**Background**

Operators switch the 400 to 630 A moulded-case circuit breaker in a closed cabinet from a handle on the door, through a square shaft. We make switchgear accessories and need the breaker-side base. It replaces the breaker's front cover, turns shaft rotation into toggle throw, and has a trip test button. Volume is 30,000 a year.

**Goals**

- Off to on in 110 to 130° of shaft, clockwise; reset within 10° beyond off.
- Carry the toggle at least 25 mm, and 3 mm past off to reset, against 150 N, with at most 10 N m at the shaft.
- After a trip, the toggle drives the shaft back freely.
- Accept 3° of shaft tilt and 2 mm of push-in. Hold a 400 mm steel shaft level with the door open.
- Press the trip actuator at least 3 mm with at most 20 N; return unaided.
- Refuse mounting when base and breaker disagree on on/off.
- Last 15,000 cycles.

**Constraints**

- Datum: floors of the breaker's three 9 mm screw pockets, at x ±65.5, y 8.5 and x 0, y 63. They take 3.9 mm thread-forming screws.
- Breaker front: 140 mm wide; base width 140 ±1 mm.
- Toggle: 16 mm wide, 10 mm thick, on x 0. Pivot 21 mm below datum; end 63.5 mm from pivot; leans 13.6° each way.
- Trip actuator: x −20, y −42.4, flush with the breaker front, 10 mm above datum.
- Shaft axis: x 12.5, y 0, to match door drilling. Shaft 10 mm square to DIN 79, engaged at least 12 mm with 0.1 to 0.3 mm clearance.
- A hand may lean on the handle with 30 N m, at either end of travel or with the toggle jammed. Nothing may break.
- At most 135 mm above datum and 750 g.
- Dry cabinet, no sealing. The cover must insulate; plastics to UL 94 V-0.
- Our largest press is 63 t. Assembly is by hand, so parts must not fit the wrong way round.

## Design

**From 120 degrees to 30 millimetres**

The toggle rests about 15 mm either side of its middle, so I need roughly 30 mm of throw from 120° of shaft, with the shaft only 12.5 mm to one side of the toggle.

The shortest answer is an arm on the shaft with a roller on each side of the toggle. At the ends of travel that arm has turned 60°. Rollers set 17 mm off its centre line then stand only 17 × cos 60° = 8.5 mm behind its tip. To get behind the toggle they need a roller radius plus half the toggle, 9.5 + 5 = 14.5 mm. The returning roller would run into the toggle's flank. A rack and pinion would work with a 14.3 mm pitch radius, but it adds long sliding guides that must stay greased.

I choose a crank and a slotted fork. A pin at 17 mm radius on the shaft swings a fork pivoted at x = 48. The fork turns only 18.5° each way, so both rollers stay opposite the toggle's broad faces. At each end the pushing roller has just reached the toggle's middle position, so the throw is 2 × (9.5 + 5) / cos 13.6° = 30 mm, or about 28.6 mm once 0.7 mm of play is taken up at each end.

At mid-travel, 150 N on a 51 mm lever needs 150 × 51 × 17 / 52.5 = 2.5 N m at the shaft before friction. That is a quarter of the allowance, so plain greased bearings will do. Nothing in the train locks, so a trip can drive the shaft back. The breaker's own spring holds each position and I add no detent.

Reset costs more angle than the brief allows. Ten degrees past off moves the toggle only 2.5 mm; fifteen gives 3.7 mm. The breaker must reset, so I put that stop at 15° and miss the target. I ask the buyer whether 15° may stand; if not, crank and fork must be worked out anew. The other stop is 5° past on.

The fork is two 2.5 mm steel plates held 15 mm apart by three rivets. The upper plate carries the crank pin's slot and is case hardened, as is the pin's running end. The toggle passes through an opening in the lower plate and touches only two ball-faced polyamide rollers, 19 mm across, which also lead it in during mounting. The lower plate has the most cut edge, about 430 mm: 430 × 2.5 × 400 MPa = 430 kN, or 44 t. Sheet of 4 mm would need 70 t, more than our press has. But thin S355 may be as strong as 680 MPa, and then takes 430 × 2.5 × 0.8 × 680 = 585 kN, or 60 t, before stripping. So the punches must be stepped, to cut opening and outline in turn.

**A shaft that never lines up**

With a rigid socket, 3° over a 400 mm shaft is 21 mm at the door. Bending a 10 mm steel square that far takes about 170 N, which puts 69 N m into the base. The coupling has to tilt. A universal joint would tilt too, but the shaft would droop when the door opens.

So the shaft sits in a sleeve that a spring pushes away from a driving head. A link screw passes through the head's floor into the sleeve, and its 19 mm flange bears under that floor. The spring gives 3.7 N/mm × 33 mm = 123 N. The sleeve can tip only over the flange's rim, so it stays straight up to 123 N × 9.5 mm = 1.2 N m. A level 400 mm shaft weighs 3.1 N and acts 225 mm from the seat, which makes 0.7 N m.

Four teeth on the sleeve run between pairs of teeth in the head with 0.65 mm of play each side at the root. That play grows to about 0.8 mm at the top of the head's teeth, 10 mm above the seat, and allows about 4.5° of tilt. The sleeve can also go in 3 mm.

The spring stands round the sleeve's stem. Stacked end to end with it, the spring's 23 mm would take the height from 119 to 142 mm, over the limit.

Sleeve and head are zinc die castings, since teeth, socket and pointer come straight from the die. Threads are cut afterwards. The casting needs draft, but with 0.6° the shaft's seat would open from 10.2 mm at its floor to 10.5 mm at its top, 0.2 mm beyond the allowed clearance. So the seat's core has only 0.1°, and the seat opens from 10.17 to 10.22 mm. With a casting tolerance of ±0.05 mm, the clearance stays between 0.12 and 0.27 mm on a full 10 mm shaft, but reaches 0.36 mm on the thinnest that DIN 79 allows, 9.91 mm (h11). The set screw presses the shaft onto a rib opposite and takes up that play in its own direction. To keep within 0.3 mm, the seat must be cast narrower and sized afterwards to between 10.10 and 10.21 mm, which isn't in the model yet.

**Refusing the wrong state**

When it leans, the toggle's end stands about 41 mm above datum. With the base on and the breaker off, a wing of the fork's lower plate, at 29 mm, lands on it and holds the base 12 mm off. With the base off and the breaker on, a separate strip at 22 mm lands on it and holds the base 19 mm off. The fork moves this strip aside through a pin and slot as it swings to on. With the base level, mounting screws that reach 10 mm beyond the bosses couldn't bite and drag it down. But tipped onto its rear boss, the base stands only 12 × 54.5 / 78 = 8.4 mm off at the side screws, and there they would. So the screws reach 7 mm, and their hold is to be tested. If the base leans onto one side boss as well, that side's screw can bite, but the other side then stands at least 2 × 8.4 = 16.8 mm off.

**Thirty newton metres on a plastic box**

An aluminium cover would carry the stop loads easily, but it conducts and weighs about twice as much. I mould the housing in V-0 polyamide 6 with 30% glass. The box has walls of about 2.5 mm and is 97 mm deep because the fork sweeps 44 mm forward of its pivot line.

A lug on the crank plate meets a stop post 28 mm from the axis, so 30 N m becomes about 1,060 N. A bare post would take that in bending, so a pair of 1.8 mm struts runs through each post to the side wall. Another pair ties the head's bearing to the fork's boss. I estimate 90 MPa in the post struts against about 100 MPa for moist material. That is thin and must be proved on first samples. It is also a room-temperature value: for a housing warmed by the breaker the strength must be looked up, and the struts thickened to suit.

The head turns in a 40 mm bore with six grease grooves. Both levers swing on shoulder screws in bought M8 brass inserts, heat-set into 16 mm bosses.

**The trip button**

A red polycarbonate button slides 4 mm. Its stem starts 0.5 mm above the actuator, so it presses 3.5 mm. The stainless return spring takes about 3.4 N at full stroke. Two barbs snap in and keep the button captive.

**Making and assembling it**

At 30,000 a year, moulds, dies and press tools suit the plastic, cast and sheet pieces. Pins, rivets and shoulder screws are cold headed; springs are coiled. Inserts, set screw, crank screws and mounting screws are bought.

1. Heat-set the inserts. Rivet the pins into crank plate and strip, and rivet the fork together round its rollers.
2. Put spring and sleeve on the head and fit the link screw with thread locker, then start the set screw. One short tooth sets the pointer's direction.
3. Grease the collar and drop the head in from above.
4. From below, screw on the crank plate, which unevenly spaced pegs let on one way only. Then fit fork and strip with their spindles.
5. Snap in the button over its spring and start the mounting screws.

A roller turned over would meet the lower plate and keep the fork from closing.

The fork's lower plate and the strip could be riveted up mirrored, so the riveting fixture refuses them. The fork's upper plate lies in a recess of its own outline, too small for the lower one. Beside it stands a post, 26 mm from the fork's centre line and 32 mm along it from the spindle's hole, clear of the rollers, which start at 51 − 9.5 = 41.5 mm: a lower plate laid right reaches 24 mm on that side, a mirrored one's wing 32 mm. The strip has a recess of its own outline too, which a mirrored strip doesn't enter.

**Check against the brief**

- Off to on: met, 120°. Reset within 10°: missed, 15°.
- Toggle travel: met, 28.6 mm; past off, met, 3.7 mm.
- Shaft torque: 2.5 N m without friction; the greased total is to be tested.
- Free return on a trip: to be tested. It depends on the grease.
- Tilt and push-in: met, about 4.5° toward a tooth and 3 mm. Between teeth it tilts further, an estimated 5.8°.
- 400 mm shaft: the sleeve stays straight, 0.7 against 1.2 N m, but the head's 0.5 mm of end play lets the shaft's end sink about 5 mm, and play in the seat, across the set screw, can add about 3 mm at off. Whether it still meets the door's handle is to be tested; if not, the end play must be shimmed down. Above 450 mm a shaft needs its own support.
- Engagement: met, 15 mm. Clearance: 0.17 mm at the seat's floor and 0.22 mm at its top, or 0.12 to 0.27 mm with the casting's tolerance; missed on the thinnest shaft, 0.36 mm, until the seat is sized.
- Trip press: met, 3.5 mm, with a pen or screwdriver. The button's face ends 5 mm down in a window 8 mm wide, so a fingertip's reach is to be tested. Force and return: to be tested with the breaker's actuator.
- Wrong-state mounting: met in both states with the base level, with 12 − 7 = 5 mm in hand at the fork. With a base tipped onto its rear boss, at least one side screw ends 8.4 − 7 = 1.4 mm short or more, but the other two can bite. Whether that stops a fitter is still to be tested.
- 15,000 cycles: to be tested.
- 30 N m: to be tested. With a jammed toggle I expect the roller to dent from about 18 N m and the fork spindle to bend slightly from 25, without breaking. I ask the buyer whether such damage may stand; if not, both need a stronger material.
- Width 140 mm, height 119 mm, mass 680 g: met.
- Insulating cover: met by material choice. V-0: open, as a rating holds only from the thickness tested. The grades must have it at 0.5 mm for the web round the lock's knockout, and at 1.1 mm for the button's stem and the edges of the rollers' rims.
- Press: 44 to 60 t of 63 t, before stripping; safe only with stepped punches.
- One-way assembly: met for sleeve, crank plate and rollers by their shape, and for the fork's lower plate and the strip by the riveting fixture.

The model still resets at 15°; a crank and fork that do it within 10° aren't worked out.

design.py (build123d, millimetres) builds the pieces and their assembly, and ends with product, the parts list, where each made piece names the folder of its shop programs. Its other words: bodies: what moves as one, the first standing still; joins: how the copies of a body hold; joints: a tree, each at 0 in the pose drawn; holds_by: the pair that keeps a setting, or hand, or load; stops: copies that meet at the end of a range; loops: pins that close a linkage; springs: their two ends; order: each copy with the way it comes from, and how far; show: about six seconds of the product at work; stands: false if it is held, hung or bolted down; mounted: what a wall, door or bench holds; set: formed after fitting; comes_out: pulls right out; along: threaded on before the wire is fixed; hosted: borne by the machine named in part_of; part_of: the larger machine; yearly: how many are made in a year; spec: the ratings, loads, sizes and flows of such a product; turn: leaves its place by turning. Part 1 of 2:

FILE: design.py
"""Base of an extended rotary handle for a moulded-case circuit breaker, standing at OFF."""
from math import atan2, cos, degrees, radians, sin, sqrt, tan

from build123d import *


# Housing
DRAFT, ROOM_DRAFT, WALL, RIB, SKIRT = 0.6, 1, 2.5, 1.5, 2
WIDTH, FRONT_Y, FLANGE_Y, SHELF_Y, SCALLOP_R = 140, -51, 55, 71.5, 6.5
SHELF_Z, FLANGE_Z, STEP_Z, FACE_Z = 13, 20, 23.5, 67
BOX_W, BOX_D, BOX_R, EDGE_R, ROOM_R = 122, 97, 1.5, 0.5, 1
APRON = [(62, 3), (58.5, 10), (17.5, 10), (17, 13)]  # lower edge of the front skirt, (x, z), which closes on the breaker's stepped front
SIDE_SKIRT, SIDE_ROOT, SKIRT_RAKE = 1.2, 2.4, 4
MOUNT_X, MOUNT_Y, REAR_MOUNT_Y, HEAD_ROOM = 65.5, 8.5, 63, 4.5
MOUNTS = [(-MOUNT_X, MOUNT_Y, FLANGE_Z), (MOUNT_X, MOUNT_Y, FLANGE_Z), (0, REAR_MOUNT_Y, SHELF_Z)]
MOUNT_BOSS, MOUNT_BORE, MOUNT_LAND = 8.5, 4.6, 3.1  # the land only keeps the screw captive
MOUNT_D, MOUNT_PITCH, NECK_D, NECK_L = 3.9, 1.75, 2.8, 3  # once home, the screw's plain neck turns free in the land
MOUNT_L = 27  # 7 into the breaker: with wing or strip on the toggle, the side screws can't both bite, even if the base is tipped onto its rear boss
MOUNT_PROUD = 20.5  # the screws are only started
AXIS = Vector(12.5, 0)
COLLAR_D, COLLAR_Z, BORE_D = 45, 74, 40
GREASE_GROOVES, GREASE_D, GREASE_DEEP = 6, 3, 0.6  # filled with lithium grease for plastics, so that a trip drives the shaft back
OFF, THROW = 240, 120  # pointer's bearing at OFF; clockwise to ON
RESET, OVERRUN = 15, 5  # the stops lie so far past OFF and ON
MARK_DEEP, DOT_R, DOT_D, SYMBOL_X, SYMBOL_Y, SYMBOL, OVAL_W, STROKE = 0.3, 38.5, 3.4, -8, 41, 8, 6.6, 1.1
SEAM_X, SEAM_Y, SEAM_W, SEAM_DEEP = -13, 19.5, 0.4, 0.15
LABEL_X, LABEL_Y, LABEL_W, LABEL_L = -45.5, -22.3, 25, 50
CORNER_AT, CORNER_D, CORNER_SINK, CORNER_DEEP, SPOT_X = (-55, -44.6), 3.4, 5, 8, -43
LOCK_AT, LOCK_D, LOCK_FLATS, LOCK_GROOVE, LOCK_DEEP = (-39.7, 26.5), 30, 25, 1.2, 2
PANEL_X, PANEL_Z, PANEL_W, PANEL_H, PANEL_PROUD = 50.5, 59, 15, 7, 0.25
GATE_IN, GATE_OUT, GATE_H, GATE_RIM, GATE_START, GATE_BLOCK = 24.5, 34, 3, 2, 6, 8  # padlock gate
BAR_L, BAR_W, BAR_H, NICK_W, NICK_DEEP = 8, 3, 2.5, 3, 1
BUTTON_AT, WINDOW_W, WINDOW_L = (-20, -42.4), 8, 9.2
GUIDE_Z, GUIDE_FLOOR, GUIDE_WALL, CHANNEL_Z = 34, 2, 1.6, 18
POST, POST_CORE, POST_R, BOSS_D, RIB_Z, RIB_X = 8, 4, 28.2, 16, 57.5, 15  # stop posts, spindle bosses and ribs
STRUT, POST_STRUT_PITCH, BOSS_STRUT_PITCH = 1.8, 5, 10  # ribs that carry the handle's torque from the stop posts and the fork's boss

# Sleeve: z = 0 under its flange, +x along its pointer
CAST_DRAFT, CORE_DRAFT, CORE_STOCK = 1, 1.5, 0.25
FLANGE_D, FLANGE_T, FLAT_X = 47, 2.5, 21
SLEEVE_D, SLEEVE_H, SLEEVE_BLEND = 32, 20, 1.5
POINTER, POINTER_R = [(0, -5), (15.5, -5), (18.5, -3.2), (21.4, 0)], 1.3
LUG_X, LUG_W = -19, 11.5
MOUTH, MOUTH_DEEP, KEYWAY_W, KEYWAY_DEEP = 13.8, 15, 7, 0.8
SHAFT, SOCKET, SOCKET_DEEP = 10, 10.17, 15  # floor of the seat for a 10 mm square shaft to DIN 79
SOCKET_DRAFT = 0.1  # keeps the shaft's clearance within 0.1 to 0.3 up to the seat's top
ANVIL_W, ANVIL_Z = 4, 14.5  # rib that backs the shaft opposite the set screw
LEAD_IN, FUNNEL_H = 30, 2.5  # slope of the rib's top and of the funnel over the seat
FIELD_W, FIELD_R, FIELD_DEEP, EJECTOR_R, EJECTOR_D = 8.4, 15, 0.5, 12.7, 4.3
SET_D, SET_PITCH, SET_DRILL, SET_L, SET_Z, SET_TIP_X = 6, 1, 5, 12, 12.5, -9.5
AXIAL_X, AXIAL_D, AXIAL_DRILL, AXIAL_THREAD, AXIAL_DEEP, AXIAL_SINK = 15, 4, 3.3, 8, 11, 5
POCKET_IN, POCKET_R, POCKET_W, POCKET_CORNER, POCKET_DEEP = 9.4, 14, 12.5, 1, [6, 17, 7, 17]  # cored from below; shallow under the tapped holes
TEETH, TOOTH_T, TOOTH_R, STEM_D, STEM_L = 4, 4, 15.5, 11, 31
ODD_TOOTH_R = 11.5  # one tooth is short, so that the pointer goes on one way only

# Driving head: z = 0 under its flange
HEAD_T, JOURNAL_D, JOURNAL_L, FLOOR_DEEP, FLOOR_T, FLOOR_HOLE, TRIM_X = 2, 39.6, 16, 12, 3, 10, -23.2
SPIGOT_D, SPIGOT_H, RECESS_TOP, RECESS_FOOT = 40.6, 3, 35.6, 33.6
DOG_T, DOG_H, DOG_BORE, TOOTH_PLAY, TILT = 3.5, 7, 13.5, 0.65, 4.5
ODD_BAR_R, ODD_BAR_T = 13, 1.8
SEAT_L, KEY_R, PEG_D, PEG_BOSS = 18, 14.5, 5, 7
PEGS = [45, 135, 225, 325]  # uneven, so that the crank plate goes on one way only
CRANK_SCREW_D, CRANK_SCREW_L, CRANK_DRILL, CRANK_HOLE, CRANK_BOSS, CRANK_SPOT = 4, 10, 3.3, 4.8, 8, 7

# Link screw
LINK_D, LINK_PITCH, LINK_THREAD, LINK_SHANK, LINK_KEY, LINK_KEY_DEEP = 6, 1, 13, 9, 5, 3
LINK_FLANGE, LINK_FLANGE_T, LINK_CAP, LINK_HEAD_T = 19, 2.5, 11, 5
LINK_DRILL, LINK_SINK = 5, 6.4
BLANK_UNDER, RELIEF_UNDER, RELIEF_L = 0.65, 1.3, 2  # of rolled threads, in pitches

# Springs: outside diameter, wire, active coils and lengths
# 123 N on the link screw's flange keep the sleeve straight up to 1.2 N m; a shaft over 450 mm needs a support of its own
SPRING_D, SPRING_WIRE, SPRING_COILS, SPRING_L, SPRING_FREE = 47.6, 3, 2.5, 23, 56
RETURN_D, RETURN_WIRE, RETURN_COILS, RETURN_FREE = 6.8, 0.5, 10, 41

# Trip button: z = 0 at its face
BUTTON_SUNK, CAP_H, CAP_PLAY, SLIDE_PLAY, STROKE_L = 1, 2.5, 0.5, 0.2, 4
PUSH_W, PUSH_T, BARB, BARB_L, BARB_T, EYE_W, EYE_L = 3.8, 2.8, 0.6, 3, 1.2, 1.6, 20
TRIP_Z, TRIP_GAP = APRON[1][1], 0.5  # the breaker's trip pin lies flush in its front, at the skirt's edge

# Linkage
SHEET, PLAY, END_PLAY, RIVET_PLAY = 2.5, 0.3, 0.5, 0.2
CRANK_R, CRANK_D, CRANK_BORE, STOP_LUG_R, STOP_LUG_W = 17, 46, 13, 32, 10
FORK_AT, STRIP_AT, STRIP_L = Vector(48, 0), Vector(-45, 0), 66
PIN_D, PIN_ROOT, PIN_COLLAR, PIN_COLLAR_T, PIN_TAIL, PIN_HEAD, SET_HEAD_T = 7, 0.4, 10, 4, 5, 7, 1.2
RIVET_BODY, RIVET_TAIL, RIVET_HEAD, FORK_GAP = 7, 4, 6, 15
RIVET_COLLAR, RIVET_COLLAR_T = 10, 3  # keeps the roller's gated rim off the drive plate
# Two rollers straddle a 16 x 10 toggle that leans as it swings and ends 3.5 above their middles.
# They move it 29 from OFF to ON, and 3.7 further to reset
TOGGLE_X, TOGGLE_L, TOGGLE_W, TOGGLE_CORNER, RIVET_EDGE = 51, 26, 27, 1.5, 6
ROLLER_Y, ROLLER_D, ROLLER_H, ROLLER_HUB, ROLLER_RIM, ROLLER_WEB = 17, 19, 10.5, 10.5, 13.5, 2
ROLLERS = [(TOGGLE_X, -ROLLER_Y), (TOGGLE_X, ROLLER_Y)]
RIVETS = [(15, 0), *ROLLERS]
DRIVE_SLOT, LINK_SLOT = (42.5, 53), (26, 31)
DRIVE_PLATE = [(-8.5, -6), (47, -24), (58, -24), (62, 0), (58, 24), (47, 24), (-8.5, 6)]
TOGGLE_PLATE = [(-8.5, -6), (47, -24), (58, -24), (69, -15), (69, 15), (58, 24), (32, 33), (-8.5, 6)]  # at ON its wing lands on a toggle that is off
STRIP = [(-10, -10), (6, -10), (32, 16), (58, 16), (58, -8), (74, -8), (74, 31), (26, 31), (-10, 7)]  # at OFF its bow lands on a toggle that is on
PLATE_R, PIN_PAST, COLLAR_GAP = 5, 2, 0.5
SPINDLE_D, SPINDLE_HEAD, SPINDLE_HEAD_T, CHAMFER = 10, 16, 4, 0.5
SHANK_D, SHANK_PITCH, SHANK_L, INSERT_D, INSERT_L = 8, 1.25, 13, 10, 12.7  # the spindles screw into brass inserts

# Levels and depths that follow
CEILING = FACE_Z - WALL
SPRING_Z = COLLAR_Z + HEAD_T
SLEEVE_Z = SPRING_Z + SPRING_L
LINK_Z = COLLAR_Z - FLOOR_DEEP
CRANK_Z = COLLAR_Z - SEAT_L - SHEET
TUBE_Z = CRANK_Z + SHEET + END_PLAY
REBATE_Z = COLLAR_Z - JOURNAL_L
PIN_L = COLLAR_GAP + SHEET + PIN_PAST
DRIVE_Z = CRANK_Z - PIN_COLLAR_T - COLLAR_GAP - SHEET
TOGGLE_Z = DRIVE_Z - FORK_GAP - SHEET
STRIP_Z = TOGGLE_Z - COLLAR_GAP - PIN_COLLAR_T - SHEET
FORK_JOURNAL, STRIP_JOURNAL = FORK_GAP + 2 * SHEET + PLAY, SHEET + PLAY
ROLLER_Z, HUB_END = DRIVE_Z - FORK_GAP / 2, (FORK_GAP - END_PLAY) / 2
BUTTON_Z = FACE_Z - BUTTON_SUNK
BUTTON_L = BUTTON_Z - TRIP_Z - TRIP_GAP
RETURN_L = BUTTON_Z - CAP_H - GUIDE_Z
LEDGE_Z = BUTTON_Z - CAP_H - STROKE_L
LINK_SHOULDER = SLEEVE_Z - STEM_L - LINK_Z
FLOAT = LINK_SHOULDER - FLOOR_T
SOCKET_Z = SLEEVE_H - MOUTH_DEEP - FUNNEL_H - SOCKET_DEEP
SET_DEEP, LINK_DEEP = -LUG_X - SOCKET / 2, STEM_L + SOCKET_Z
SET_MOUTH = Plane((LUG_X, 0, SET_Z), z_dir=(-1, 0, 0))
AXIAL_MOUTH = Plane((AXIAL_X, 0, SLEEVE_H))
LINK_MOUTH = Plane((0, 0, -STEM_L), z_dir=(0, 0, -1))

LOW = (Align.CENTER, Align.CENTER, Align.MIN)
HIGH = (Align.CENTER, Align.CENTER, Align.MAX)
AHEAD = (Align.CENTER, Align.MIN)
BEHIND = (Align.CENTER, Align.MAX)
OUTWARD = (Align.MIN, Align.CENTER)


def level(z, at=(0, 0), turn=0):
    return Plane((*tuple(at)[:2], z), x_dir=polar(1, turn), z_dir=(0, 0, 1))


def polar(r, angle):
    return Vector(r * cos(radians(angle)), r * sin(radians(angle)))


def lean(height, draft=DRAFT):
    return height * tan(radians(draft))


def linkage(turn):
    """Drive pin, fork's bearing, link pin and strip's bearing, with the shaft so far clockwise from OFF."""
    drive = AXIS + polar(CRANK_R, OFF - turn)
    way, span = (drive - FORK_AT).normalized(), STRIP_AT - FORK_AT
    link = FORK_AT + way * (way.dot(span) - sqrt(STRIP_L**2 - way.cross(span).length ** 2))
    return drive, degrees(atan2(way.Y, way.X)), link, degrees(atan2(link.Y, link.X - STRIP_AT.X))


DRIVE_PIN, FORK_TURN, LINK_PIN, STRIP_TURN = linkage(0)
POST_OFFSET = STOP_LUG_W / 2 + POST / 2 - lean(CEILING - CRANK_Z - SHEET)
POSTS = [(AXIS + polar(POST_R, turn) + polar(POST_OFFSET, turn + side), turn) for turn, side in [(OFF + RESET, 90), (OFF - THROW - OVERRUN, -90)]]
SPINDLES = [(FORK_AT, TOGGLE_Z + FORK_JOURNAL), (STRIP_AT, STRIP_Z + STRIP_JOURNAL)]


def housing_outside():
    """The housing's outer form, not yet hollowed."""
    with BuildPart() as body:
        with BuildSketch():
            with Locations((0, FRONT_Y)):
                Rectangle(WIDTH, SHELF_Y - FRONT_Y, align=AHEAD)
        extrude(amount=STEP_Z, taper=DRAFT)
        with Locations((-WIDTH / 2, SHELF_Y), (WIDTH / 2, SHELF_Y)):
            Cone(SCALLOP_R, SCALLOP_R + lean(STEP_Z), STEP_Z, align=LOW, mode=Mode.SUBTRACT)
        with BuildSketch(level(STEP_Z, (0, FLANGE_Y))):
            Rectangle(2 * WIDTH, BOX_D, align=AHEAD)
        extrude(amount=SHELF_Z - STEP_Z, taper=DRAFT, mode=Mode.SUBTRACT)
        # The front of the flange lies lower; the step curves round the side screws
        with BuildSketch(level(FLANGE_Z, (0, MOUNT_Y))):
            Rectangle(2 * WIDTH, -2 * FRONT_Y, align=BEHIND)
            with Locations((MOUNT_X + HEAD_ROOM, 0)):
                SlotCenterToCenter(2 * HEAD_ROOM, 2 * HEAD_ROOM)
            mirror(about=Plane.YZ)
        extrude(amount=STEP_Z, taper=-DRAFT, mode=Mode.SUBTRACT)
        with BuildSketch(level(FLANGE_Z)):
            RectangleRounded(BOX_W, BOX_D, BOX_R)
        extrude(amount=FACE_Z - FLANGE_Z, taper=DRAFT)
        fillet(body.edges().group_by(Axis.Z)[-1], EDGE_R)
        # The rear screw sits as high as the others, on a boss that a web ties to the step
        with BuildSketch(level(SHELF_Z, (0, REAR_MOUNT_Y))):
            Circle(MOUNT_BOSS / 2)
            Rectangle(SKIRT, REAR_MOUNT_Y - FLANGE_Y + WALL / 2, align=BEHIND)
        extrude(amount=FLANGE_Z - SHELF_Z, taper=DRAFT)
    return body.part

def make_housing():
    outside = housing_outside()
    inner_w, inner_front = WIDTH - 2 * SIDE_SKIRT, WALL - BOX_D / 2 - lean(FLANGE_Z, ROOM_DRAFT)
    with BuildPart() as housing:
        add(outside)
        # Rooms under the flange's three levels, under the front lip and in the box
        for y0, y1, top in [
            (inner_front, FLANGE_Y - WALL, FLANGE_Z - WALL),
            (MOUNT_Y + HEAD_ROOM + WALL, FLANGE_Y - WALL, STEP_Z - WALL),
            (0, SHELF_Y + WALL, SHELF_Z - SKIRT),
            (FRONT_Y - WALL, inner_front - SKIRT, FLANGE_Z - WALL),
            (FRONT_Y - WALL, 0, APRON[0][1]),
        ]:
            with BuildSketch():
                with Locations((0, y0)):
                    Rectangle(inner_w, y1 - y0, align=AHEAD)
            extrude(amount=top, taper=ROOM_DRAFT, mode=Mode.SUBTRACT)
        with BuildPart(mode=Mode.SUBTRACT) as room:
            with BuildSketch():
                Rectangle(BOX_W - BOX_D - 2 * inner_front, -2 * inner_front)
            extrude(amount=CEILING, taper=ROOM_DRAFT)
            fillet(room.edges().filter_by(lambda edge: edge.center().Z > 1), ROOM_R)
        # The side skirts thicken toward their roots
        with BuildPart():
            with BuildSketch(Plane.XZ):
                side, root = WIDTH / 2, STEP_Z - WALL
                Polygon((side - SIDE_SKIRT, 0), (side - EDGE_R, 0), (side - EDGE_R, root), (side - SIDE_ROOT, root), align=None)
                mirror(about=Plane.YZ)
            extrude(amount=WIDTH, both=True)
            add(outside, mode=Mode.INTERSECT)
        with BuildSketch(Plane.XZ):
            Polygon(*APRON, *[(-x, z) for x, z in reversed(APRON)], align=None)
        extrude(amount=-FRONT_Y, mode=Mode.SUBTRACT)
        with BuildSketch(Plane.YZ):
            heel = SHELF_Y - SCALLOP_R
            Polygon((heel - SKIRT_RAKE, 0), (SHELF_Y, 0), (SHELF_Y, SHELF_Z - SKIRT), (heel, SHELF_Z - SKIRT), align=None)
        extrude(amount=WIDTH, both=True, mode=Mode.SUBTRACT)

        # Collar and bearing of the driving head
        for start, end in [(FACE_Z, COLLAR_Z), (CEILING, TUBE_Z)]:
            with BuildSketch(level(start, AXIS)):
                Circle(COLLAR_D / 2)
            extrude(amount=end - start, taper=DRAFT)
        # Stop posts, spindle bosses and their ribs
        for post, turn in POSTS:
            with BuildSketch(level(CEILING, post, turn)):
                RectangleRounded(POST, POST, ROOM_R)
            extrude(amount=CRANK_Z - CEILING, taper=DRAFT)
            with BuildSketch(level(CEILING, post)):
                Rectangle(RIB, BOX_D - WALL - 2 * abs(post.Y))
            extrude(amount=RIB_Z - CEILING, taper=DRAFT)
            # A pair of struts runs through the post: low where the crank's lug passes, as deep as the post behind it
            for start, foot in [(AXIS.X - RIB_X, RIB_Z), (post.X, CRANK_Z)]:
                with BuildSketch(level(CEILING, (start, post.Y))):
                    with GridLocations(0, POST_STRUT_PITCH, 1, 2):
                        Rectangle(BOX_W / 2 - SKIRT - start, STRUT, align=OUTWARD)
                extrude(amount=foot - CEILING, taper=DRAFT)
            with BuildSketch(level(CRANK_Z, post)):
                Circle(POST_CORE / 2)
            extrude(amount=CEILING - CRANK_Z, taper=DRAFT, mode=Mode.SUBTRACT)
        # From the bearing, a rib runs through the strip's boss and a pair of struts through the fork's
        with BuildSketch(level(CEILING, AXIS)):
            Rectangle(BOX_W / 2 - SKIRT + AXIS.X, RIB, align=(Align.MAX, Align.CENTER))
            with GridLocations(0, BOSS_STRUT_PITCH, 1, 2):
                Rectangle(BOX_W / 2 - SKIRT - AXIS.X, STRUT, align=OUTWARD)
        extrude(amount=RIB_Z - CEILING, taper=DRAFT)
        with BuildSketch(level(RIB_Z, STRIP_AT, 180)):
            Rectangle(BOX_W / 2 - SKIRT + STRIP_AT.X, RIB - 2 * lean(CEILING - RIB_Z), align=OUTWARD)
        extrude(amount=STRIP_Z + STRIP_JOURNAL + WALL - RIB_Z, taper=DRAFT)
        for x, thick, foot in [(AXIS.X - RIB_X, RIB, RIB_Z), (AXIS.X + RIB_X, RIB, RIB_Z), (FORK_AT.X, STRUT, TOGGLE_Z + FORK_JOURNAL + END_PLAY)]:
            with BuildSketch(level(CEILING, (x, 0))):
                Rectangle(thick, BOX_D - 2 * SKIRT)
            extrude(amount=foot - CEILING, taper=DRAFT)
        for at, foot in SPINDLES:
            with BuildSketch(level(foot, at)):
                Circle(BOSS_D / 2)
            extrude(amount=CEILING - foot, taper=-DRAFT)
            with BuildSketch(level(foot, at)):
                Circle(INSERT_D / 2)
            extrude(amount=CEILING - foot, taper=DRAFT, mode=Mode.SUBTRACT)
        with BuildSketch(level(COLLAR_Z, AXIS)):
            Circle(BORE_D / 2)
        extrude(amount=TUBE_Z - COLLAR_Z, taper=CAST_DRAFT, mode=Mode.SUBTRACT)
        # Grease grooves in the bore, and a rebate in its foot that clears the drive pin's head
        with BuildSketch(level(COLLAR_Z, AXIS)):
            with PolarLocations((BORE_D - GREASE_D) / 2 + GREASE_DEEP, GREASE_GROOVES):
                Circle(GREASE_D / 2)
        extrude(amount=REBATE_Z + WALL - COLLAR_Z, taper=CAST_DRAFT, mode=Mode.SUBTRACT)
        with Locations(level(TUBE_Z, AXIS)):
            Cylinder(CRANK_R + PIN_HEAD / 2 + END_PLAY, REBATE_Z - TUBE_Z, align=LOW, mode=Mode.SUBTRACT)

        # Guide of the trip button: its window, a ledge that ends the stroke, and the spring's pocket
        with BuildSketch(level(CEILING, BUTTON_AT)):
            with Locations((0, -WINDOW_L / 2)):
                Rectangle(WINDOW_W + 2 * GUIDE_WALL, WINDOW_L + GUIDE_WALL, align=AHEAD)
        extrude(amount=GUIDE_Z - GUIDE_FLOOR - CEILING, taper=DRAFT)
        for length, floor in [(WINDOW_L, LEDGE_Z), (WINDOW_W, GUIDE_Z)]:
            with BuildSketch(level(FACE_Z, BUTTON_AT)):
                Rectangle(WINDOW_W, length)
            extrude(amount=floor - FACE_Z, taper=DRAFT, mode=Mode.SUBTRACT)
        way_w, way_t = PUSH_W + 2 * SLIDE_PLAY, PUSH_T + 2 * SLIDE_PLAY
        with Locations(level(GUIDE_Z, BUTTON_AT)):
            Box(way_w, way_t, GUIDE_FLOOR, align=HIGH, mode=Mode.SUBTRACT)
        # A channel and a rib on the front wall guide the stem to near its tip; the barbs run in grooves
        with BuildSketch(level(GUIDE_Z - GUIDE_FLOOR, BUTTON_AT)):
            with Locations((0, -WINDOW_L / 2)):
                Rectangle(way_w + 2 * (BARB + GUIDE_WALL), (WINDOW_L + way_t) / 2 + GUIDE_WALL, align=AHEAD)
                Rectangle(way_w, (WINDOW_L + way_t) / 2, align=AHEAD, mode=Mode.SUBTRACT)
                Rectangle(SKIRT, (WINDOW_L - way_t) / 2, align=AHEAD)
            Rectangle(way_w + 2 * BARB, BARB_T + 2 * SLIDE_PLAY, mode=Mode.SUBTRACT)
        extrude(amount=CHANNEL_Z - GUIDE_Z + GUIDE_FLOOR, taper=DRAFT)

        # The mounting screws' bosses stand in the breaker's screw pockets, and key the base against the toggle's push
        for x, y, z in MOUNTS:
            with BuildSketch(level(z - SKIRT, (x, y))):
                Circle(MOUNT_BOSS / 2)
            extrude(amount=SKIRT - z, taper=DRAFT)
            with BuildSketch(level(0, (x, y))):
                Circle(MOUNT_BORE / 2)
            extrude(amount=FLANGE_Z - WALL, taper=DRAFT, mode=Mode.SUBTRACT)
            with Locations((x, y, FLANGE_Z)):
                Hole(MOUNT_LAND / 2, WALL)

        # Padlock gate: a curved pad with a groove, a bar at the front end and a nick between them
        with BuildSketch(level(FACE_Z, AXIS)):
            add(gate_arc(GATE_IN, GATE_OUT, GATE_START))
            add(gate_arc(GATE_IN + GATE_RIM, GATE_OUT - GATE_RIM, GATE_START + GATE_BLOCK), mode=Mode.SUBTRACT)
        extrude(amount=GATE_H)
        with BuildSketch(level(CEILING, AXIS)):  # its end blocks are cored from below
            add(gate_arc(GATE_IN + GATE_RIM, GATE_OUT - GATE_RIM, GATE_START + WALL))
            add(gate_arc(GATE_IN, GATE_OUT, GATE_START + GATE_BLOCK - GATE_RIM), mode=Mode.SUBTRACT)
        extrude(amount=GATE_RIM, mode=Mode.SUBTRACT)
        with Locations(level(FACE_Z, AXIS + polar((GATE_IN + GATE_OUT) / 2, -THROW / 2), -THROW / 2)):
            Box(BAR_L, BAR_W, BAR_H, align=LOW)
            with Locations((0, -BAR_W)):
                Box(BAR_L, SEAM_W, SEAM_DEEP, align=HIGH, mode=Mode.SUBTRACT)
            with Locations((0, BAR_W / 2, -NICK_DEEP)):
                corner = (Align.CENTER, Align.MIN, Align.MIN)
                Box(NICK_W, GATE_START - BAR_W / 2 + EDGE_R, NICK_DEEP + GATE_H, align=corner, mode=Mode.SUBTRACT)
                Box(BAR_L - NICK_DEEP, BAR_W / 2, NICK_DEEP, align=corner, mode=Mode.SUBTRACT)

        # Knockout for a key lock, which is a kit of its own; a thin web holds the slug
        with BuildSketch(level(FACE_Z, LOCK_AT)):
            add(lock_outline(0))
            add(lock_outline(LOCK_GROOVE), mode=Mode.SUBTRACT)
        extrude(amount=-LOCK_DEEP, mode=Mode.SUBTRACT)
        # Label field and the dial: dots at OFF, tripped and ON, an oval at OFF and a bar at ON
        with BuildSketch(level(FACE_Z)):
            with Locations((LABEL_X, LABEL_Y)):
                Rectangle(LABEL_W, LABEL_L)
            with Locations(*[AXIS + polar(DOT_R, OFF - turn) for turn in (0, THROW / 2, THROW)]):
                Circle(DOT_D / 2)
            with Locations((SYMBOL_X, SYMBOL_Y)):
                Rectangle(STROKE, SYMBOL)
            with Locations((SYMBOL_X, -SYMBOL_Y)):
                Ellipse(OVAL_W / 2, SYMBOL / 2)
                Ellipse(OVAL_W / 2 - STROKE, SYMBOL / 2 - STROKE, mode=Mode.SUBTRACT)
        extrude(amount=-MARK_DEEP, mode=Mode.SUBTRACT)
        # Seams beside the dial
        with BuildSketch(level(FACE_Z, (SEAM_X, 0))):
            with Locations((0, SEAM_Y)):
                Rectangle(SEAM_W, SYMBOL_Y + SYMBOL / 2 + WALL - SEAM_Y, align=AHEAD)
                Rectangle(-SEAM_X, SEAM_W, align=(Align.MIN, Align.MIN))
            with Locations((0, -SEAM_Y)):
                Rectangle(SEAM_W, SYMBOL_Y - SYMBOL / 2 - SEAM_Y, align=BEHIND)
        extrude(amount=-SEAM_DEEP, mode=Mode.SUBTRACT)
        # Round spot and countersunk corner hole in the label field
        with BuildSketch(level(CEILING, CORNER_AT)):
            Circle(CORNER_D / 2 + RIB)
        extrude(amount=-CORNER_DEEP, taper=DRAFT)
        with Locations((SPOT_X, CORNER_AT[1], FACE_Z - MARK_DEEP)):
            Hole(CORNER_SINK / 2, SEAM_DEEP)
        with Locations((*CORNER_AT, FACE_Z - MARK_DEEP)):
            CounterSinkHole(CORNER_D / 2, CORNER_SINK / 2, CORNER_DEEP, 60)
        # Blank panel on the front wall; this version interlocks at the door handle and has no latch here
        with Locations((PANEL_X, lean(PANEL_Z - FLANGE_Z) - BOX_D / 2, PANEL_Z)):
            Box(PANEL_W, 2 * PANEL_PROUD, PANEL_H)
    return housing.part


def lock_outline(inset):
    with BuildSketch() as outline:
        Circle(LOCK_D / 2 - inset)
        Rectangle(LOCK_FLATS - 2 * inset, LOCK_D, mode=Mode.INTERSECT)
    return outline.sketch


def gate_arc(inner, outer, inset):
    """A piece of a ring whose ends lie inset from the dial's two end lines."""
    apex = Vector(inset / sin(radians(THROW / 2)), 0)
    with BuildSketch() as arc:
        Circle(outer)
        Circle(inner, mode=Mode.SUBTRACT)
        Polygon(apex, apex + polar(2 * outer, -THROW / 2), apex + polar(2 * outer, THROW / 2), align=None, mode=Mode.INTERSECT)
    return arc.sketch


def sleeve_rib(corners, radius):
    """A rib that stands on the sleeve's flange, as high as the boss."""
    with BuildPart() as rib:
        with BuildSketch(level(FLANGE_T)):
            Polygon(*corners, *[(x, -y) for x, y in reversed(corners) if y], align=None)
        extrude(amount=SLEEVE_H - FLANGE_T)
        draft(rib.faces().filter_by(Plane.XY, reverse=True), level(FLANGE_T), CAST_DRAFT)
        fillet(rib.edges().group_by(Axis.Z)[1], radius)
        fillet(rib.edges().group_by(Axis.Z)[-1], EDGE_R)
    return rib.part


def core_pin(mouth, drill, depth):
    """Tapered pin that leaves stock for the tap drill."""
    r = drill / 2 - CORE_STOCK
    return mouth * Pos(Z=-depth) * Solid.make_cone(r - lean(depth, CORE_DRAFT), r, depth)


def sleeve_casting():
    foot = SLEEVE_D / 2 + lean(SLEEVE_H - FLANGE_T, CAST_DRAFT)
    with BuildPart() as sleeve:
        with BuildSketch(Plane.XZ) as section:
            rim = FLANGE_D / 2 - lean(FLANGE_T, CAST_DRAFT)
            Polygon((0, 0), (FLANGE_D / 2, 0), (rim, FLANGE_T), (foot, FLANGE_T), (SLEEVE_D / 2, SLEEVE_H), (0, SLEEVE_H), align=None)
            for corner, radius in [((rim, FLANGE_T), EDGE_R), ((foot, FLANGE_T), SLEEVE_BLEND), ((SLEEVE_D / 2, SLEEVE_H), EDGE_R)]:
                fillet(section.vertices().sort_by_distance(corner)[0], radius)
        revolve(axis=Axis.Z)
        with Locations((FLAT_X, 0)):
            Box(FLANGE_D, FLANGE_D, FLANGE_T, align=(Align.MIN, Align.CENTER, Align.MIN), mode=Mode.SUBTRACT)
        # Pointer, and the lug of the set screw
        add(sleeve_rib(POINTER, POINTER_R))
        add(sleeve_rib([(LUG_X, -LUG_W / 2), (0, -LUG_W / 2)], SLEEVE_BLEND))
        # Ring that centres the spring
        with BuildSketch(Plane.XZ):
            with Locations((SPIGOT_D / 2, 0)):
                Polygon((0, 0), (-WALL, 0), (EDGE_R - WALL, -SPIGOT_H), (-EDGE_R, -SPIGOT_H), align=None)
        revolve(axis=Axis.Z)
        # Stem, socket wall and the driving teeth
        with BuildSketch(level(-STEM_L)):
            Circle(STEM_D / 2)
        extrude(amount=STEM_L, taper=-CAST_DRAFT)
        with BuildSketch():
            Rectangle(SOCKET + 2 * WALL, SOCKET + 2 * WALL)
        extrude(amount=SOCKET_Z - WALL, taper=CAST_DRAFT)
        for turn, back in [(45, ODD_TOOTH_R), (135, TOOTH_R)]:
            with BuildSketch(level(-STEM_L, turn=turn)):
                with Locations((-back, 0)):
                    RectangleRounded(back + TOOTH_R, TOOTH_T, EDGE_R, align=OUTWARD)
            extrude(amount=STEM_L, taper=-DRAFT)
        for side, depth in enumerate(POCKET_DEEP):
            with BuildSketch(level(0, turn=90 * side)) as pocket:
                Circle(POCKET_R)
                with Locations((POCKET_IN, 0)):
                    Rectangle(POCKET_R, POCKET_W, align=OUTWARD, mode=Mode.INTERSECT)
                fillet(pocket.vertices(), POCKET_CORNER)
            extrude(amount=depth, taper=CORE_DRAFT, mode=Mode.SUBTRACT)
        # Stepped socket: a square mouth with three keyways, a funnel, and the shaft's seat under it
        for at, length, width in [(0, MOUTH, MOUTH), (0, KEYWAY_W, MOUTH + 2 * KEYWAY_DEEP), (KEYWAY_DEEP + MOUTH / 4, MOUTH / 2, KEYWAY_W)]:
            with BuildSketch(level(SLEEVE_H, (at, 0))):
                Rectangle(length, width)
            extrude(amount=-MOUTH_DEEP, taper=CORE_DRAFT, mode=Mode.SUBTRACT)
        with BuildSketch(level(SLEEVE_H - MOUTH_DEEP)):
            throat = MOUTH - 2 * lean(MOUTH_DEEP, CORE_DRAFT)
            Rectangle(throat, throat)
        extrude(amount=-FUNNEL_H, taper=LEAD_IN, mode=Mode.SUBTRACT)
        with BuildPart():
            with BuildSketch(level(SOCKET_Z + SOCKET_DEEP)):
                Rectangle(POCKET_IN, ANVIL_W, align=OUTWARD)
            extrude(amount=MOUTH_DEEP + FUNNEL_H, taper=CORE_DRAFT)
            split(bisect_by=Plane((SOCKET / 2, 0, ANVIL_Z)).rotated((0, 90 + LEAD_IN, 0)))
        with BuildSketch(level(SOCKET_Z)):
            Rectangle(SOCKET, SOCKET)
        extrude(amount=SLEEVE_H - SOCKET_Z, taper=-SOCKET_DRAFT, mode=Mode.SUBTRACT)
        # Four fields, and the marks of the ejector pins between them
        with BuildSketch(level(SLEEVE_H)):
            SlotOverall(2 * FIELD_R, FIELD_W)
            SlotOverall(2 * FIELD_R, FIELD_W, rotation=90)
        extrude(amount=-FIELD_DEEP, mode=Mode.SUBTRACT)
        with BuildSketch(level(SLEEVE_H)):
            with PolarLocations(EJECTOR_R, 4, 45):
                Circle(EJECTOR_D / 2)
        extrude(amount=-SEAM_DEEP, mode=Mode.SUBTRACT)
        # The three tapped holes are cored undersize
        pins = [core_pin(SET_MOUTH, SET_DRILL, SET_DEEP), core_pin(AXIAL_MOUTH, AXIAL_DRILL, AXIAL_THREAD), core_pin(LINK_MOUTH, LINK_DRILL, LINK_DEEP)]
        add(pins, mode=Mode.SUBTRACT)
    return sleeve.part


def make_sleeve():
    with BuildPart() as sleeve:
        add(sleeve_casting())
        with Locations(SET_MOUTH):
            Hole(SET_D / 2, SET_DEEP)
        with Locations(AXIAL_MOUTH):
            CounterSinkHole(AXIAL_D / 2, AXIAL_SINK / 2, AXIAL_THREAD, 90)
            Hole(AXIAL_DRILL / 2, AXIAL_DEEP)
        with Locations(LINK_MOUTH):
            CounterSinkHole(LINK_D / 2, LINK_SINK / 2, LINK_DEEP, 90)
    return sleeve.part


def head_casting():
    floor, recess = FLOOR_T - FLOOR_DEEP, RECESS_FOOT / 2
    with BuildPart() as head:
        with BuildSketch(Plane.XZ) as section:
            Polygon(
                (FLOOR_HOLE / 2, -FLOOR_DEEP), (recess, -FLOOR_DEEP), (recess + EDGE_R, -JOURNAL_L),
                (JOURNAL_D / 2 - lean(JOURNAL_L, CAST_DRAFT), -JOURNAL_L), (JOURNAL_D / 2, 0),
                (FLANGE_D / 2, 0), (FLANGE_D / 2, HEAD_T - EDGE_R), (FLANGE_D / 2 - EDGE_R, HEAD_T), (SPIGOT_D / 2, HEAD_T),
                (SPIGOT_D / 2 - EDGE_R, HEAD_T + SPIGOT_H), (RECESS_TOP / 2, HEAD_T + SPIGOT_H), (recess, floor),
                (FLOOR_HOLE / 2, floor), align=None,
            )
            fillet(section.vertices().filter_by_position(Axis.X, recess, recess), EDGE_R)
        revolve(axis=Axis.Z)
        split(bisect_by=Plane.YZ.offset(TRIM_X))  # flat where the gate is trimmed
        # Spot faces, so that the crank screws' holes come out on a flat, clear of the wall
        with BuildSketch(level(floor)):
            with PolarLocations(KEY_R, 2, 90):
                Circle(CRANK_SPOT / 2)
        extrude(amount=HEAD_T + SPIGOT_H - floor, taper=-CORE_DRAFT, mode=Mode.SUBTRACT)
        # A pair of teeth flanks each tooth of the sleeve; a bar across one pair admits only the short tooth
        with BuildSketch(level(floor, turn=45)):
            with PolarLocations(FLOOR_HOLE / 2, TEETH):
                with GridLocations(0, TOOTH_T + 2 * TOOTH_PLAY + DOG_T, 1, 2):
                    Rectangle((RECESS_TOP - FLOOR_HOLE) / 2, DOG_T, align=OUTWARD)
            with Locations((-ODD_BAR_R - ODD_BAR_T, 0)):
                Rectangle(ODD_BAR_T, TOOTH_T + DOG_T, align=OUTWARD)
            Circle(DOG_BORE / 2, mode=Mode.SUBTRACT)
        extrude(amount=DOG_H, taper=CORE_DRAFT)
        # Seats of the crank plate: two for its screws, four with pegs that drive it
        with BuildSketch(level(-FLOOR_DEEP)):
            with PolarLocations(KEY_R, 2, 90):
                Circle(CRANK_BOSS / 2)
            with Locations(*[polar(KEY_R, turn) for turn in PEGS]):
                Circle(PEG_BOSS / 2)
        extrude(amount=FLOOR_DEEP - SEAT_L, taper=CORE_DRAFT)
        with BuildSketch(level(-SEAT_L)):
            with Locations(*[polar(KEY_R, turn) for turn in PEGS]):
                Circle(PEG_D / 2)
        extrude(amount=-SHEET, taper=CORE_DRAFT)
    return head.part

def make_head():
    with BuildPart() as head:
        add(head_casting())
        with Locations((0, 0, -SEAT_L)):
            with PolarLocations(KEY_R, 2, 90):
                Cylinder(CRANK_SCREW_D / 2, SEAT_L - FLOOR_DEEP + FLOOR_T, align=LOW, mode=Mode.SUBTRACT)
    return head.part


def screw_end(shoulder, d, pitch, length, rolled):
    """Relief and thread beyond a shoulder, or the plain blank that they are rolled on."""
    blank, neck = (d - BLANK_UNDER * pitch) / 2, (d - RELIEF_UNDER * pitch) / 2
    start, tip = shoulder + RELIEF_L * pitch, shoulder + length
    if rolled:
        return [(neck, shoulder), (neck, start), (d / 2, start), (d / 2, tip), (0, tip)]
    return [(blank, shoulder), (blank, tip), (0, tip)]


def link_profile(rolled=True):
    """Shoulder screw with a wide flat flange, on whose rim the sleeve rocks: z = 0 on the flange."""
    cap, rim = LINK_CAP / 2, LINK_FLANGE / 2
    return [
        (0, -LINK_HEAD_T), (cap - CHAMFER, -LINK_HEAD_T), (cap, -LINK_FLANGE_T), (rim - CHAMFER, -LINK_FLANGE_T), (rim, CHAMFER - LINK_FLANGE_T),
        (rim, 0), (LINK_SHANK / 2, 0), (LINK_SHANK / 2, LINK_SHOULDER), *screw_end(LINK_SHOULDER, LINK_D, LINK_PITCH, LINK_THREAD, rolled),
    ]


def socket_screw(profile):
    """A headed screw with its hexagon socket."""
    with BuildPart() as screw:
        add(turned(profile))
        with BuildSketch(level(profile[0][1])):
            RegularPolygon(LINK_KEY / 2, 6, major_radius=False)
        extrude(amount=LINK_KEY_DEEP, mode=Mode.SUBTRACT)
    return screw.part


def make_link_screw():
    return socket_screw(link_profile())


def make_button():
    hook, half, wide = GUIDE_Z - GUIDE_FLOOR - BUTTON_Z, PUSH_W / 2, PUSH_W / 2 + BARB
    with BuildPart() as button:
        with BuildSketch(level(-CAP_H)):
            Rectangle(WINDOW_W - CAP_PLAY, WINDOW_L - CAP_PLAY)
        extrude(amount=CAP_H, taper=DRAFT)
        # Stem: two barbs spring in beside a long eye
        with BuildSketch(Plane.XZ):
            Polygon((0, -CAP_H), (0, -BUTTON_L), (half - CHAMFER, -BUTTON_L), (half, CHAMFER - BUTTON_L), (half, -CAP_H), align=None)
            mirror(about=Plane.YZ)
            with Locations((0, hook)):
                SlotOverall(EYE_L, EYE_W, rotation=90, mode=Mode.SUBTRACT)
        extrude(amount=PUSH_T / 2, both=True)
        with BuildSketch(Plane.XZ):
            Polygon((half, hook - BARB_L), (wide, hook - CHAMFER), (wide, hook), (half, hook), align=None)
            mirror(about=Plane.YZ)
        extrude(amount=BARB_T / 2, both=True)
    return button.part


def make_crank_plate():
    with BuildPart() as plate:
        with BuildSketch() as blank:
            Circle(CRANK_D / 2)
            Rectangle(STOP_LUG_R, STOP_LUG_W, align=OUTWARD)
            fillet(blank.vertices().filter_by(lambda v: abs(v.Y) > 1), SHEET / 2)
            Circle(CRANK_BORE / 2, mode=Mode.SUBTRACT)
            with PolarLocations(KEY_R, 2, 90):
                Circle(CRANK_HOLE / 2, mode=Mode.SUBTRACT)
            with Locations(*[polar(KEY_R, turn) for turn in PEGS]):
                Circle((PEG_D + PLAY) / 2, mode=Mode.SUBTRACT)
            with Locations((CRANK_R, 0)):
                Circle((PIN_TAIL + RIVET_PLAY) / 2, mode=Mode.SUBTRACT)
        extrude(amount=SHEET)
    return plate.part


def lever_blank(corners, holes, hole_d):
    """Outline of a lever with its spindle's hole at the origin, and its rivet holes."""
    with BuildSketch() as blank:
        Polygon(*corners, align=None)
        fillet(blank.vertices(), PLATE_R)
        Circle((SPINDLE_D + PLAY) / 2, mode=Mode.SUBTRACT)
        with Locations(*holes):
            Circle((hole_d + RIVET_PLAY) / 2, mode=Mode.SUBTRACT)
    return blank.sketch


def make_drive_plate():
    with BuildPart() as plate:
        with BuildSketch():
            add(lever_blank(DRIVE_PLATE, RIVETS, RIVET_TAIL))
            SlotCenterPoint((sum(DRIVE_SLOT) / 2, 0), (DRIVE_SLOT[1], 0), PIN_D + PLAY, mode=Mode.SUBTRACT)
        extrude(amount=SHEET)
    return plate.part


def make_toggle_plate():
    with BuildPart() as plate:
        with BuildSketch():
            add(lever_blank(TOGGLE_PLATE, RIVETS, RIVET_TAIL))
            SlotCenterPoint((sum(LINK_SLOT) / 2, 0), (LINK_SLOT[1], 0), PIN_D + PLAY, mode=Mode.SUBTRACT)
        extrude(amount=SHEET)
        # The toggle passes clear through the opening; only the rollers touch it
        with BuildSketch() as opening:
            with Locations((TOGGLE_X, 0)):
                Rectangle(TOGGLE_L, TOGGLE_W)
            with Locations(*ROLLERS):
                Circle(RIVET_EDGE, mode=Mode.SUBTRACT)
            fillet(opening.vertices(), TOGGLE_CORNER)
        extrude(amount=SHEET, mode=Mode.SUBTRACT)
    return plate.part


def make_roller():
    """Ball-faced rim, which also leads the toggle in, on a web and a hub: z = 0 at its middle."""
    bore, hub, rim, web, end = (RIVET_BODY + PLAY) / 2, ROLLER_HUB / 2, ROLLER_RIM / 2, ROLLER_WEB / 2, HUB_END
    with BuildPart() as roller:
        with BuildSketch(Plane.XZ) as section:
            Circle(ROLLER_D / 2)
            Rectangle(ROLLER_D, ROLLER_H / 2, align=(Align.MIN, Align.MIN), mode=Mode.INTERSECT)
            Polygon((0, 0), (hub, 0), (hub, web), (rim, web), (rim + lean(end - web, CAST_DRAFT), end), (0, end), align=None, mode=Mode.SUBTRACT)
            Polygon((bore, 0), (hub, 0), (hub, web), (hub - lean(end - web, CAST_DRAFT), end), (bore + lean(end), end), align=None)
            fillet(section.vertices().filter_by_position(Axis.Y, web, web), EDGE_R)
            mirror(about=Plane.XZ)
        revolve(axis=Axis.Z)
        # The hub ends inside the rim, on the rivet's collar; with the roller turned over, the fork won't close
        with Locations((0, 0, end - RIVET_COLLAR_T)):
            Cylinder(hub, RIVET_COLLAR_T, align=LOW, mode=Mode.SUBTRACT)
    return roller.part


def make_strip():
    with BuildPart() as strip:
        with BuildSketch():
            add(lever_blank(STRIP, [(STRIP_L, 0)], PIN_TAIL))
        extrude(amount=SHEET)
    return strip.part


def turned(profile):
    """A round piece from its (r, z) outline."""
    with BuildPart() as piece:
        with BuildSketch(Plane.XZ):
            Polygon(*profile, align=None)
        revolve(axis=Axis.Z)
    return piece.part


def pin_profile(tail_end):
    """Working end, collar and tail: z = 0 on the sheet that carries the pin."""
    r, foot = PIN_D / 2, -PIN_COLLAR_T - PIN_L
    return [(0, foot), (r - CHAMFER, foot), (r, foot + CHAMFER), (r, -PIN_COLLAR_T - PIN_ROOT), (r + PIN_ROOT, -PIN_COLLAR_T), (PIN_COLLAR / 2, -PIN_COLLAR_T), (PIN_COLLAR / 2, 0), (PIN_TAIL / 2, 0), *tail_end]


def set_head(tail, head, z):
    """End of a tail that is riveted over on a sheet at z."""
    return [(tail / 2, z), (head / 2, z), (head / 2, z + SET_HEAD_T), (0, z + SET_HEAD_T)]


def make_pin():
    return turned(pin_profile(set_head(PIN_TAIL, PIN_HEAD, SHEET)))


def rivet_profile(tail_end):
    """Spacer of the fork with a collar, and a tail at each end: z = 0 at its middle."""
    body, collar, end = RIVET_BODY / 2, RIVET_COLLAR / 2, FORK_GAP / 2
    tail = [(RIVET_TAIL / 2, end), *tail_end]
    spacer = [(body, -end), (body, end - RIVET_COLLAR_T), (collar, end - RIVET_COLLAR_T), (collar, end)]
    return [(r, -z) for r, z in reversed(tail)] + spacer + tail


def make_rivet():
    return turned(rivet_profile(set_head(RIVET_TAIL, RIVET_HEAD, FORK_GAP / 2 + SHEET)))


def spindle_profile(journal, rolled=True):
    """Shoulder screw whose shoulder seats on the insert and sets the end play: z = 0 on the head."""
    head, r = SPINDLE_HEAD / 2, SPINDLE_D / 2
    return [
        (0, -SPINDLE_HEAD_T), (head - CHAMFER, -SPINDLE_HEAD_T), (head, CHAMFER - SPINDLE_HEAD_T), (head, 0), (r, 0),
        (r, journal - PLAY), (r - PLAY, journal), *screw_end(journal, SHANK_D, SHANK_PITCH, SHANK_L, rolled),
    ]


def make_fork_spindle():
    return socket_screw(spindle_profile(FORK_JOURNAL))


def make_strip_spindle():
    return socket_screw(spindle_profile(STRIP_JOURNAL))


def make_insert():
    """Drawn at its hole's size; its knurls and grooves melt into the boss"""
    with BuildPart() as insert:
        Cone(INSERT_D / 2, INSERT_D / 2 - lean(INSERT_L), INSERT_L, align=LOW)
        Cylinder(SHANK_D / 2, INSERT_L, align=LOW, mode=Mode.SUBTRACT)
    return insert.part


def coil(outer, wire, length):
    with BuildPart() as spring:
        Cylinder(outer / 2, length, align=LOW)
        Cylinder(outer / 2 - wire, length, align=LOW, mode=Mode.SUBTRACT)
    return spring.part


def make_centring_spring():
    return coil(SPRING_D, SPRING_WIRE, SPRING_L)


def make_button_spring():
    return coil(RETURN_D, RETURN_WIRE, RETURN_L)


def make_mounting_screw(d=MOUNT_D, head_d=7.4, head_h=3.2, point=1.5):
    with BuildPart() as screw:
        Cylinder(head_d / 2, head_h, align=LOW)
        fillet(screw.edges().sort_by(Axis.Z)[-1], 0.4 * head_h)
        Cylinder(NECK_D / 2, NECK_L, align=HIGH)
        with Locations((0, 0, -NECK_L)):
            Cylinder(d / 2, MOUNT_L - NECK_L, align=HIGH)
        chamfer(screw.edges().sort_by(Axis.Z)[0], point)
        for plane in (Plane.XZ, Plane.YZ):
            with BuildSketch(plane):
                Polygon((-d / 6, head_h / 4), (d / 6, head_h / 4), (0.6 * d, head_h), (-0.6 * d, head_h), align=None)
            extrude(amount=d / 8, both=True, mode=Mode.SUBTRACT)
    return screw.part


def make_crank_screw(head_d=7.6, head_h=2.2, key=2.5):
    with BuildPart() as screw:
        Cone(head_d / 2, key, head_h, align=LOW)
        Cylinder(CRANK_SCREW_D / 2, CRANK_SCREW_L, align=HIGH)
        with BuildSketch(level(head_h)):
            RegularPolygon(key / 2, 6, major_radius=False)
        extrude(amount=-key / 2, mode=Mode.SUBTRACT)
    return screw.part


def make_set_screw():
    with BuildPart() as screw:
        Cylinder(SET_D / 2, SET_L, align=HIGH)
        chamfer(screw.edges().sort_by(Axis.Z)[0], 0.6)
        with BuildSketch():
            RegularPolygon(SET_D / 4, 6, major_radius=False)
        extrude(amount=-SET_D / 2, mode=Mode.SUBTRACT)
    return screw.part


def at(place, z):
    return [*tuple(place)[:2], z]


if __name__ == "__main__":
    shaft, fork = Location(AXIS, OFF), Location(FORK_AT, FORK_TURN)
    pin, rivet, crank_screw, mounting_screw = make_pin(), make_rivet(), make_crank_screw(), make_mounting_screw()
    roller, insert = make_roller(), make_insert()
    assembly = Compound(children=[
        Location() * make_housing(),  # Housing-1
        *[Pos(at(place, foot)) * insert for place, foot in SPINDLES],  # Spindle insert
        shaft * Pos(Z=COLLAR_Z) * make_head(),  # Driving head-1
        shaft * Pos(Z=SPRING_Z) * make_centring_spring(),  # Centring spring-1
        shaft * Pos(Z=SLEEVE_Z) * make_sleeve(),  # Sleeve-1
        shaft * Pos(Z=LINK_Z) * make_link_screw(),  # Link screw-1
        shaft * Pos(SET_TIP_X - SET_L, 0, SLEEVE_Z + SET_Z) * Rot(Y=-90) * make_set_screw(),  # Set screw-1
        shaft * Pos(Z=CRANK_Z) * make_crank_plate(),  # Crank plate-1
        *[shaft * Pos(0, y, CRANK_Z) * Rot(X=180) * crank_screw for y in (-KEY_R, KEY_R)],  # Crank screw
        Pos(at(DRIVE_PIN, CRANK_Z)) * pin,  # Pin-1
        fork * Pos(Z=DRIVE_Z) * make_drive_plate(),  # Fork drive plate-1
        fork * Pos(Z=TOGGLE_Z) * make_toggle_plate(),  # Fork toggle plate-1
        *[fork * Pos(x, y, ROLLER_Z) * rivet for x, y in RIVETS],  # Fork rivet
        *[fork * Pos(x, y, ROLLER_Z) * roller for x, y in ROLLERS],  # Toggle roller
        Pos(at(FORK_AT, TOGGLE_Z)) * make_fork_spindle(),  # Fork spindle-1
        Location(at(STRIP_AT, STRIP_Z), STRIP_TURN) * make_strip(),  # Blocking strip-1
        Pos(at(LINK_PIN, STRIP_Z + SHEET)) * Rot(X=180) * pin,  # Pin-2
        Pos(at(STRIP_AT, STRIP_Z)) * make_strip_spindle(),  # Strip spindle-1
        Pos(at(BUTTON_AT, BUTTON_Z)) * make_button(),  # Trip button-1
        Pos(at(BUTTON_AT, GUIDE_Z)) * make_button_spring(),  # Button spring-1
        *[Pos(x, y, FLANGE_Z + MOUNT_PROUD) * mounting_screw for x, y, _ in MOUNTS],  # Mounting screw
    ])

UP, DOWN = [0, 0, 1], [0, 0, -1]
FORK_RIVETS = [f"Fork rivet-{n + 1}" for n in range(len(RIVETS))]
SET_TRAVEL = [LUG_X - SET_PITCH, SOCKET / 2 + lean(SET_Z - SOCKET_Z, SOCKET_DRAFT) - SHAFT]  # of the set screw's tip: off its thread, and on the shaft
SAG = OFF + 45  # bearing of the tooth that points most nearly down on a wall
SHAFT_RANGE = [-RESET, THROW + OVERRUN]
SWING = [[linkage(turn)[k] - linkage(0)[k] for turn in SHAFT_RANGE] for k in (1, 3)]
FORK_RANGE, STRIP_RANGE = [(180 - a) % 360 - 180 for a in SWING[0]], SWING[1]
TOGGLE_N = 150  # force that switches or resets the breaker
YELLOW_ZINC = "brass-coloured passivated zinc"  # iridescent yellow chromate, with no brass in it
PLATED = {"material": "structural steel S355", "finish": "zinc steel"}
HEADED = {"material": "cold-heading steel C10C", "finish": "zinc steel"}


def thread(d, pitch, start, end, male=False):
    return {"male": male, "d": d, "pitch": pitch, "from": start, "to": end}


def spindle(folder, journal):
    return {"folder": folder, **HEADED, "threads": [thread(SHANK_D, SHANK_PITCH, [0, 0, journal + RELIEF_L * SHANK_PITCH], [0, 0, journal + SHANK_L], True)]}


product = {
    "name": "Extended rotary handle base for a moulded-case circuit breaker",
    "yearly": 30000,
    "pieces": {
        "Housing": {"folder": "housing", "material": "PA6-GF30 V0", "finish": "#39434a plastic"},
        "Sleeve": {"folder": "sleeve", "material": "zinc", "finish": YELLOW_ZINC,
                   "threads": [thread(LINK_D, LINK_PITCH, [0, 0, -STEM_L], [0, 0, SOCKET_Z])]},
        "Driving head": {"folder": "driving_head", "material": "zinc", "finish": YELLOW_ZINC},
        "Centring spring": {"folder": "centring_spring", "material": "spring steel", "finish": YELLOW_ZINC},
        "Link screw": {"folder": "link_screw", **HEADED,
                       "threads": [thread(LINK_D, LINK_PITCH, [0, 0, LINK_SHOULDER + RELIEF_L * LINK_PITCH], [0, 0, LINK_SHOULDER + LINK_THREAD], True)]},
        "Crank plate": {"folder": "crank_plate", **PLATED},
        "Fork drive plate": {"folder": "fork_drive_plate", "material": "case-hardening steel 16MnCr5", "finish": "zinc steel"},
        "Fork toggle plate": {"folder": "fork_toggle_plate", **PLATED},
        "Blocking strip": {"folder": "blocking_strip", **PLATED},
        "Pin": {"folder": "pin", **HEADED, "set": True},
        "Fork rivet": {"folder": "fork_rivet", **HEADED, "set": True},
        "Toggle roller": {"folder": "toggle_roller", "material": "PA6 V0", "finish": "black plastic"},
        "Fork spindle": spindle("fork_spindle", FORK_JOURNAL),
        "Strip spindle": spindle("strip_spindle", STRIP_JOURNAL),
        "Trip button": {"folder": "trip_button", "material": "PC V0", "finish": "#c8381e plastic"},
        "Button spring": {"folder": "button_spring", "material": "stainless steel 304", "finish": "stainless steel"},
        "Spindle insert": {"bought": f"knurled heat-set insert M{SHANK_D} x {INSERT_L}", "material": "brass", "finish": "brass", "grams": 3,
                           "threads": [thread(SHANK_D, SHANK_PITCH, [0, 0, 0], [0, 0, INSERT_L])]},
        "Set screw": {"bought": f"ISO4026 M{SET_D}x{SET_L}", "finish": "blackened steel"},
        "Crank screw": {"bought": f"ISO7380 M{CRANK_SCREW_D}x{CRANK_SCREW_L}"},
        "Mounting screw": {"bought": f"captive pan head screw for plastics {MOUNT_D} x {MOUNT_L}", "material": "steel", "finish": "blackened steel", "grams": 3,
                           "hosted": True, "threads": [thread(MOUNT_D, -MOUNT_PITCH, [0, 0, -NECK_L], [0, 0, -MOUNT_L], True)]},
    },
    "bodies": {
        "housing": ["Housing-1"],
        "head": ["Driving head-1", "Centring spring-1", "Crank plate-1", "Crank screw-1", "Crank screw-2", "Pin-1"],
        "sleeve": ["Sleeve-1", "Link screw-1"],
        "set screw": ["Set screw-1"],
        "fork": ["Fork drive plate-1", "Fork toggle plate-1", *FORK_RIVETS],
        **{f"roller {n}": [f"Toggle roller-{n}"] for n in (1, 2)},
        "strip": ["Blocking strip-1", "Pin-2"],
        "button": ["Trip button-1"],
    },
    "joins": [
        ["Pin-1", "Crank plate-1", "stake"],
        ["Pin-2", "Blocking strip-1", "stake"],
        *[[rivet, plate, "stake"] for rivet in FORK_RIVETS for plate in ("Fork drive plate-1", "Fork toggle plate-1")],
        *[[f"Spindle insert-{n}", "Housing-1", "press"] for n in (1, 2)],  # pressed in hot
        ["Trip button-1", "Housing-1", "snap"],  # the barbs only keep it in, and it slides
        # Thread locker; the threads carry the load
        ["Link screw-1", "Sleeve-1", "glue"],
        ["Fork spindle-1", "Spindle insert-1", "glue"],
        ["Strip spindle-1", "Spindle insert-2", "glue"],
        *[[f"Crank screw-{n}", "Driving head-1", "glue"] for n in (1, 2)],
    ],
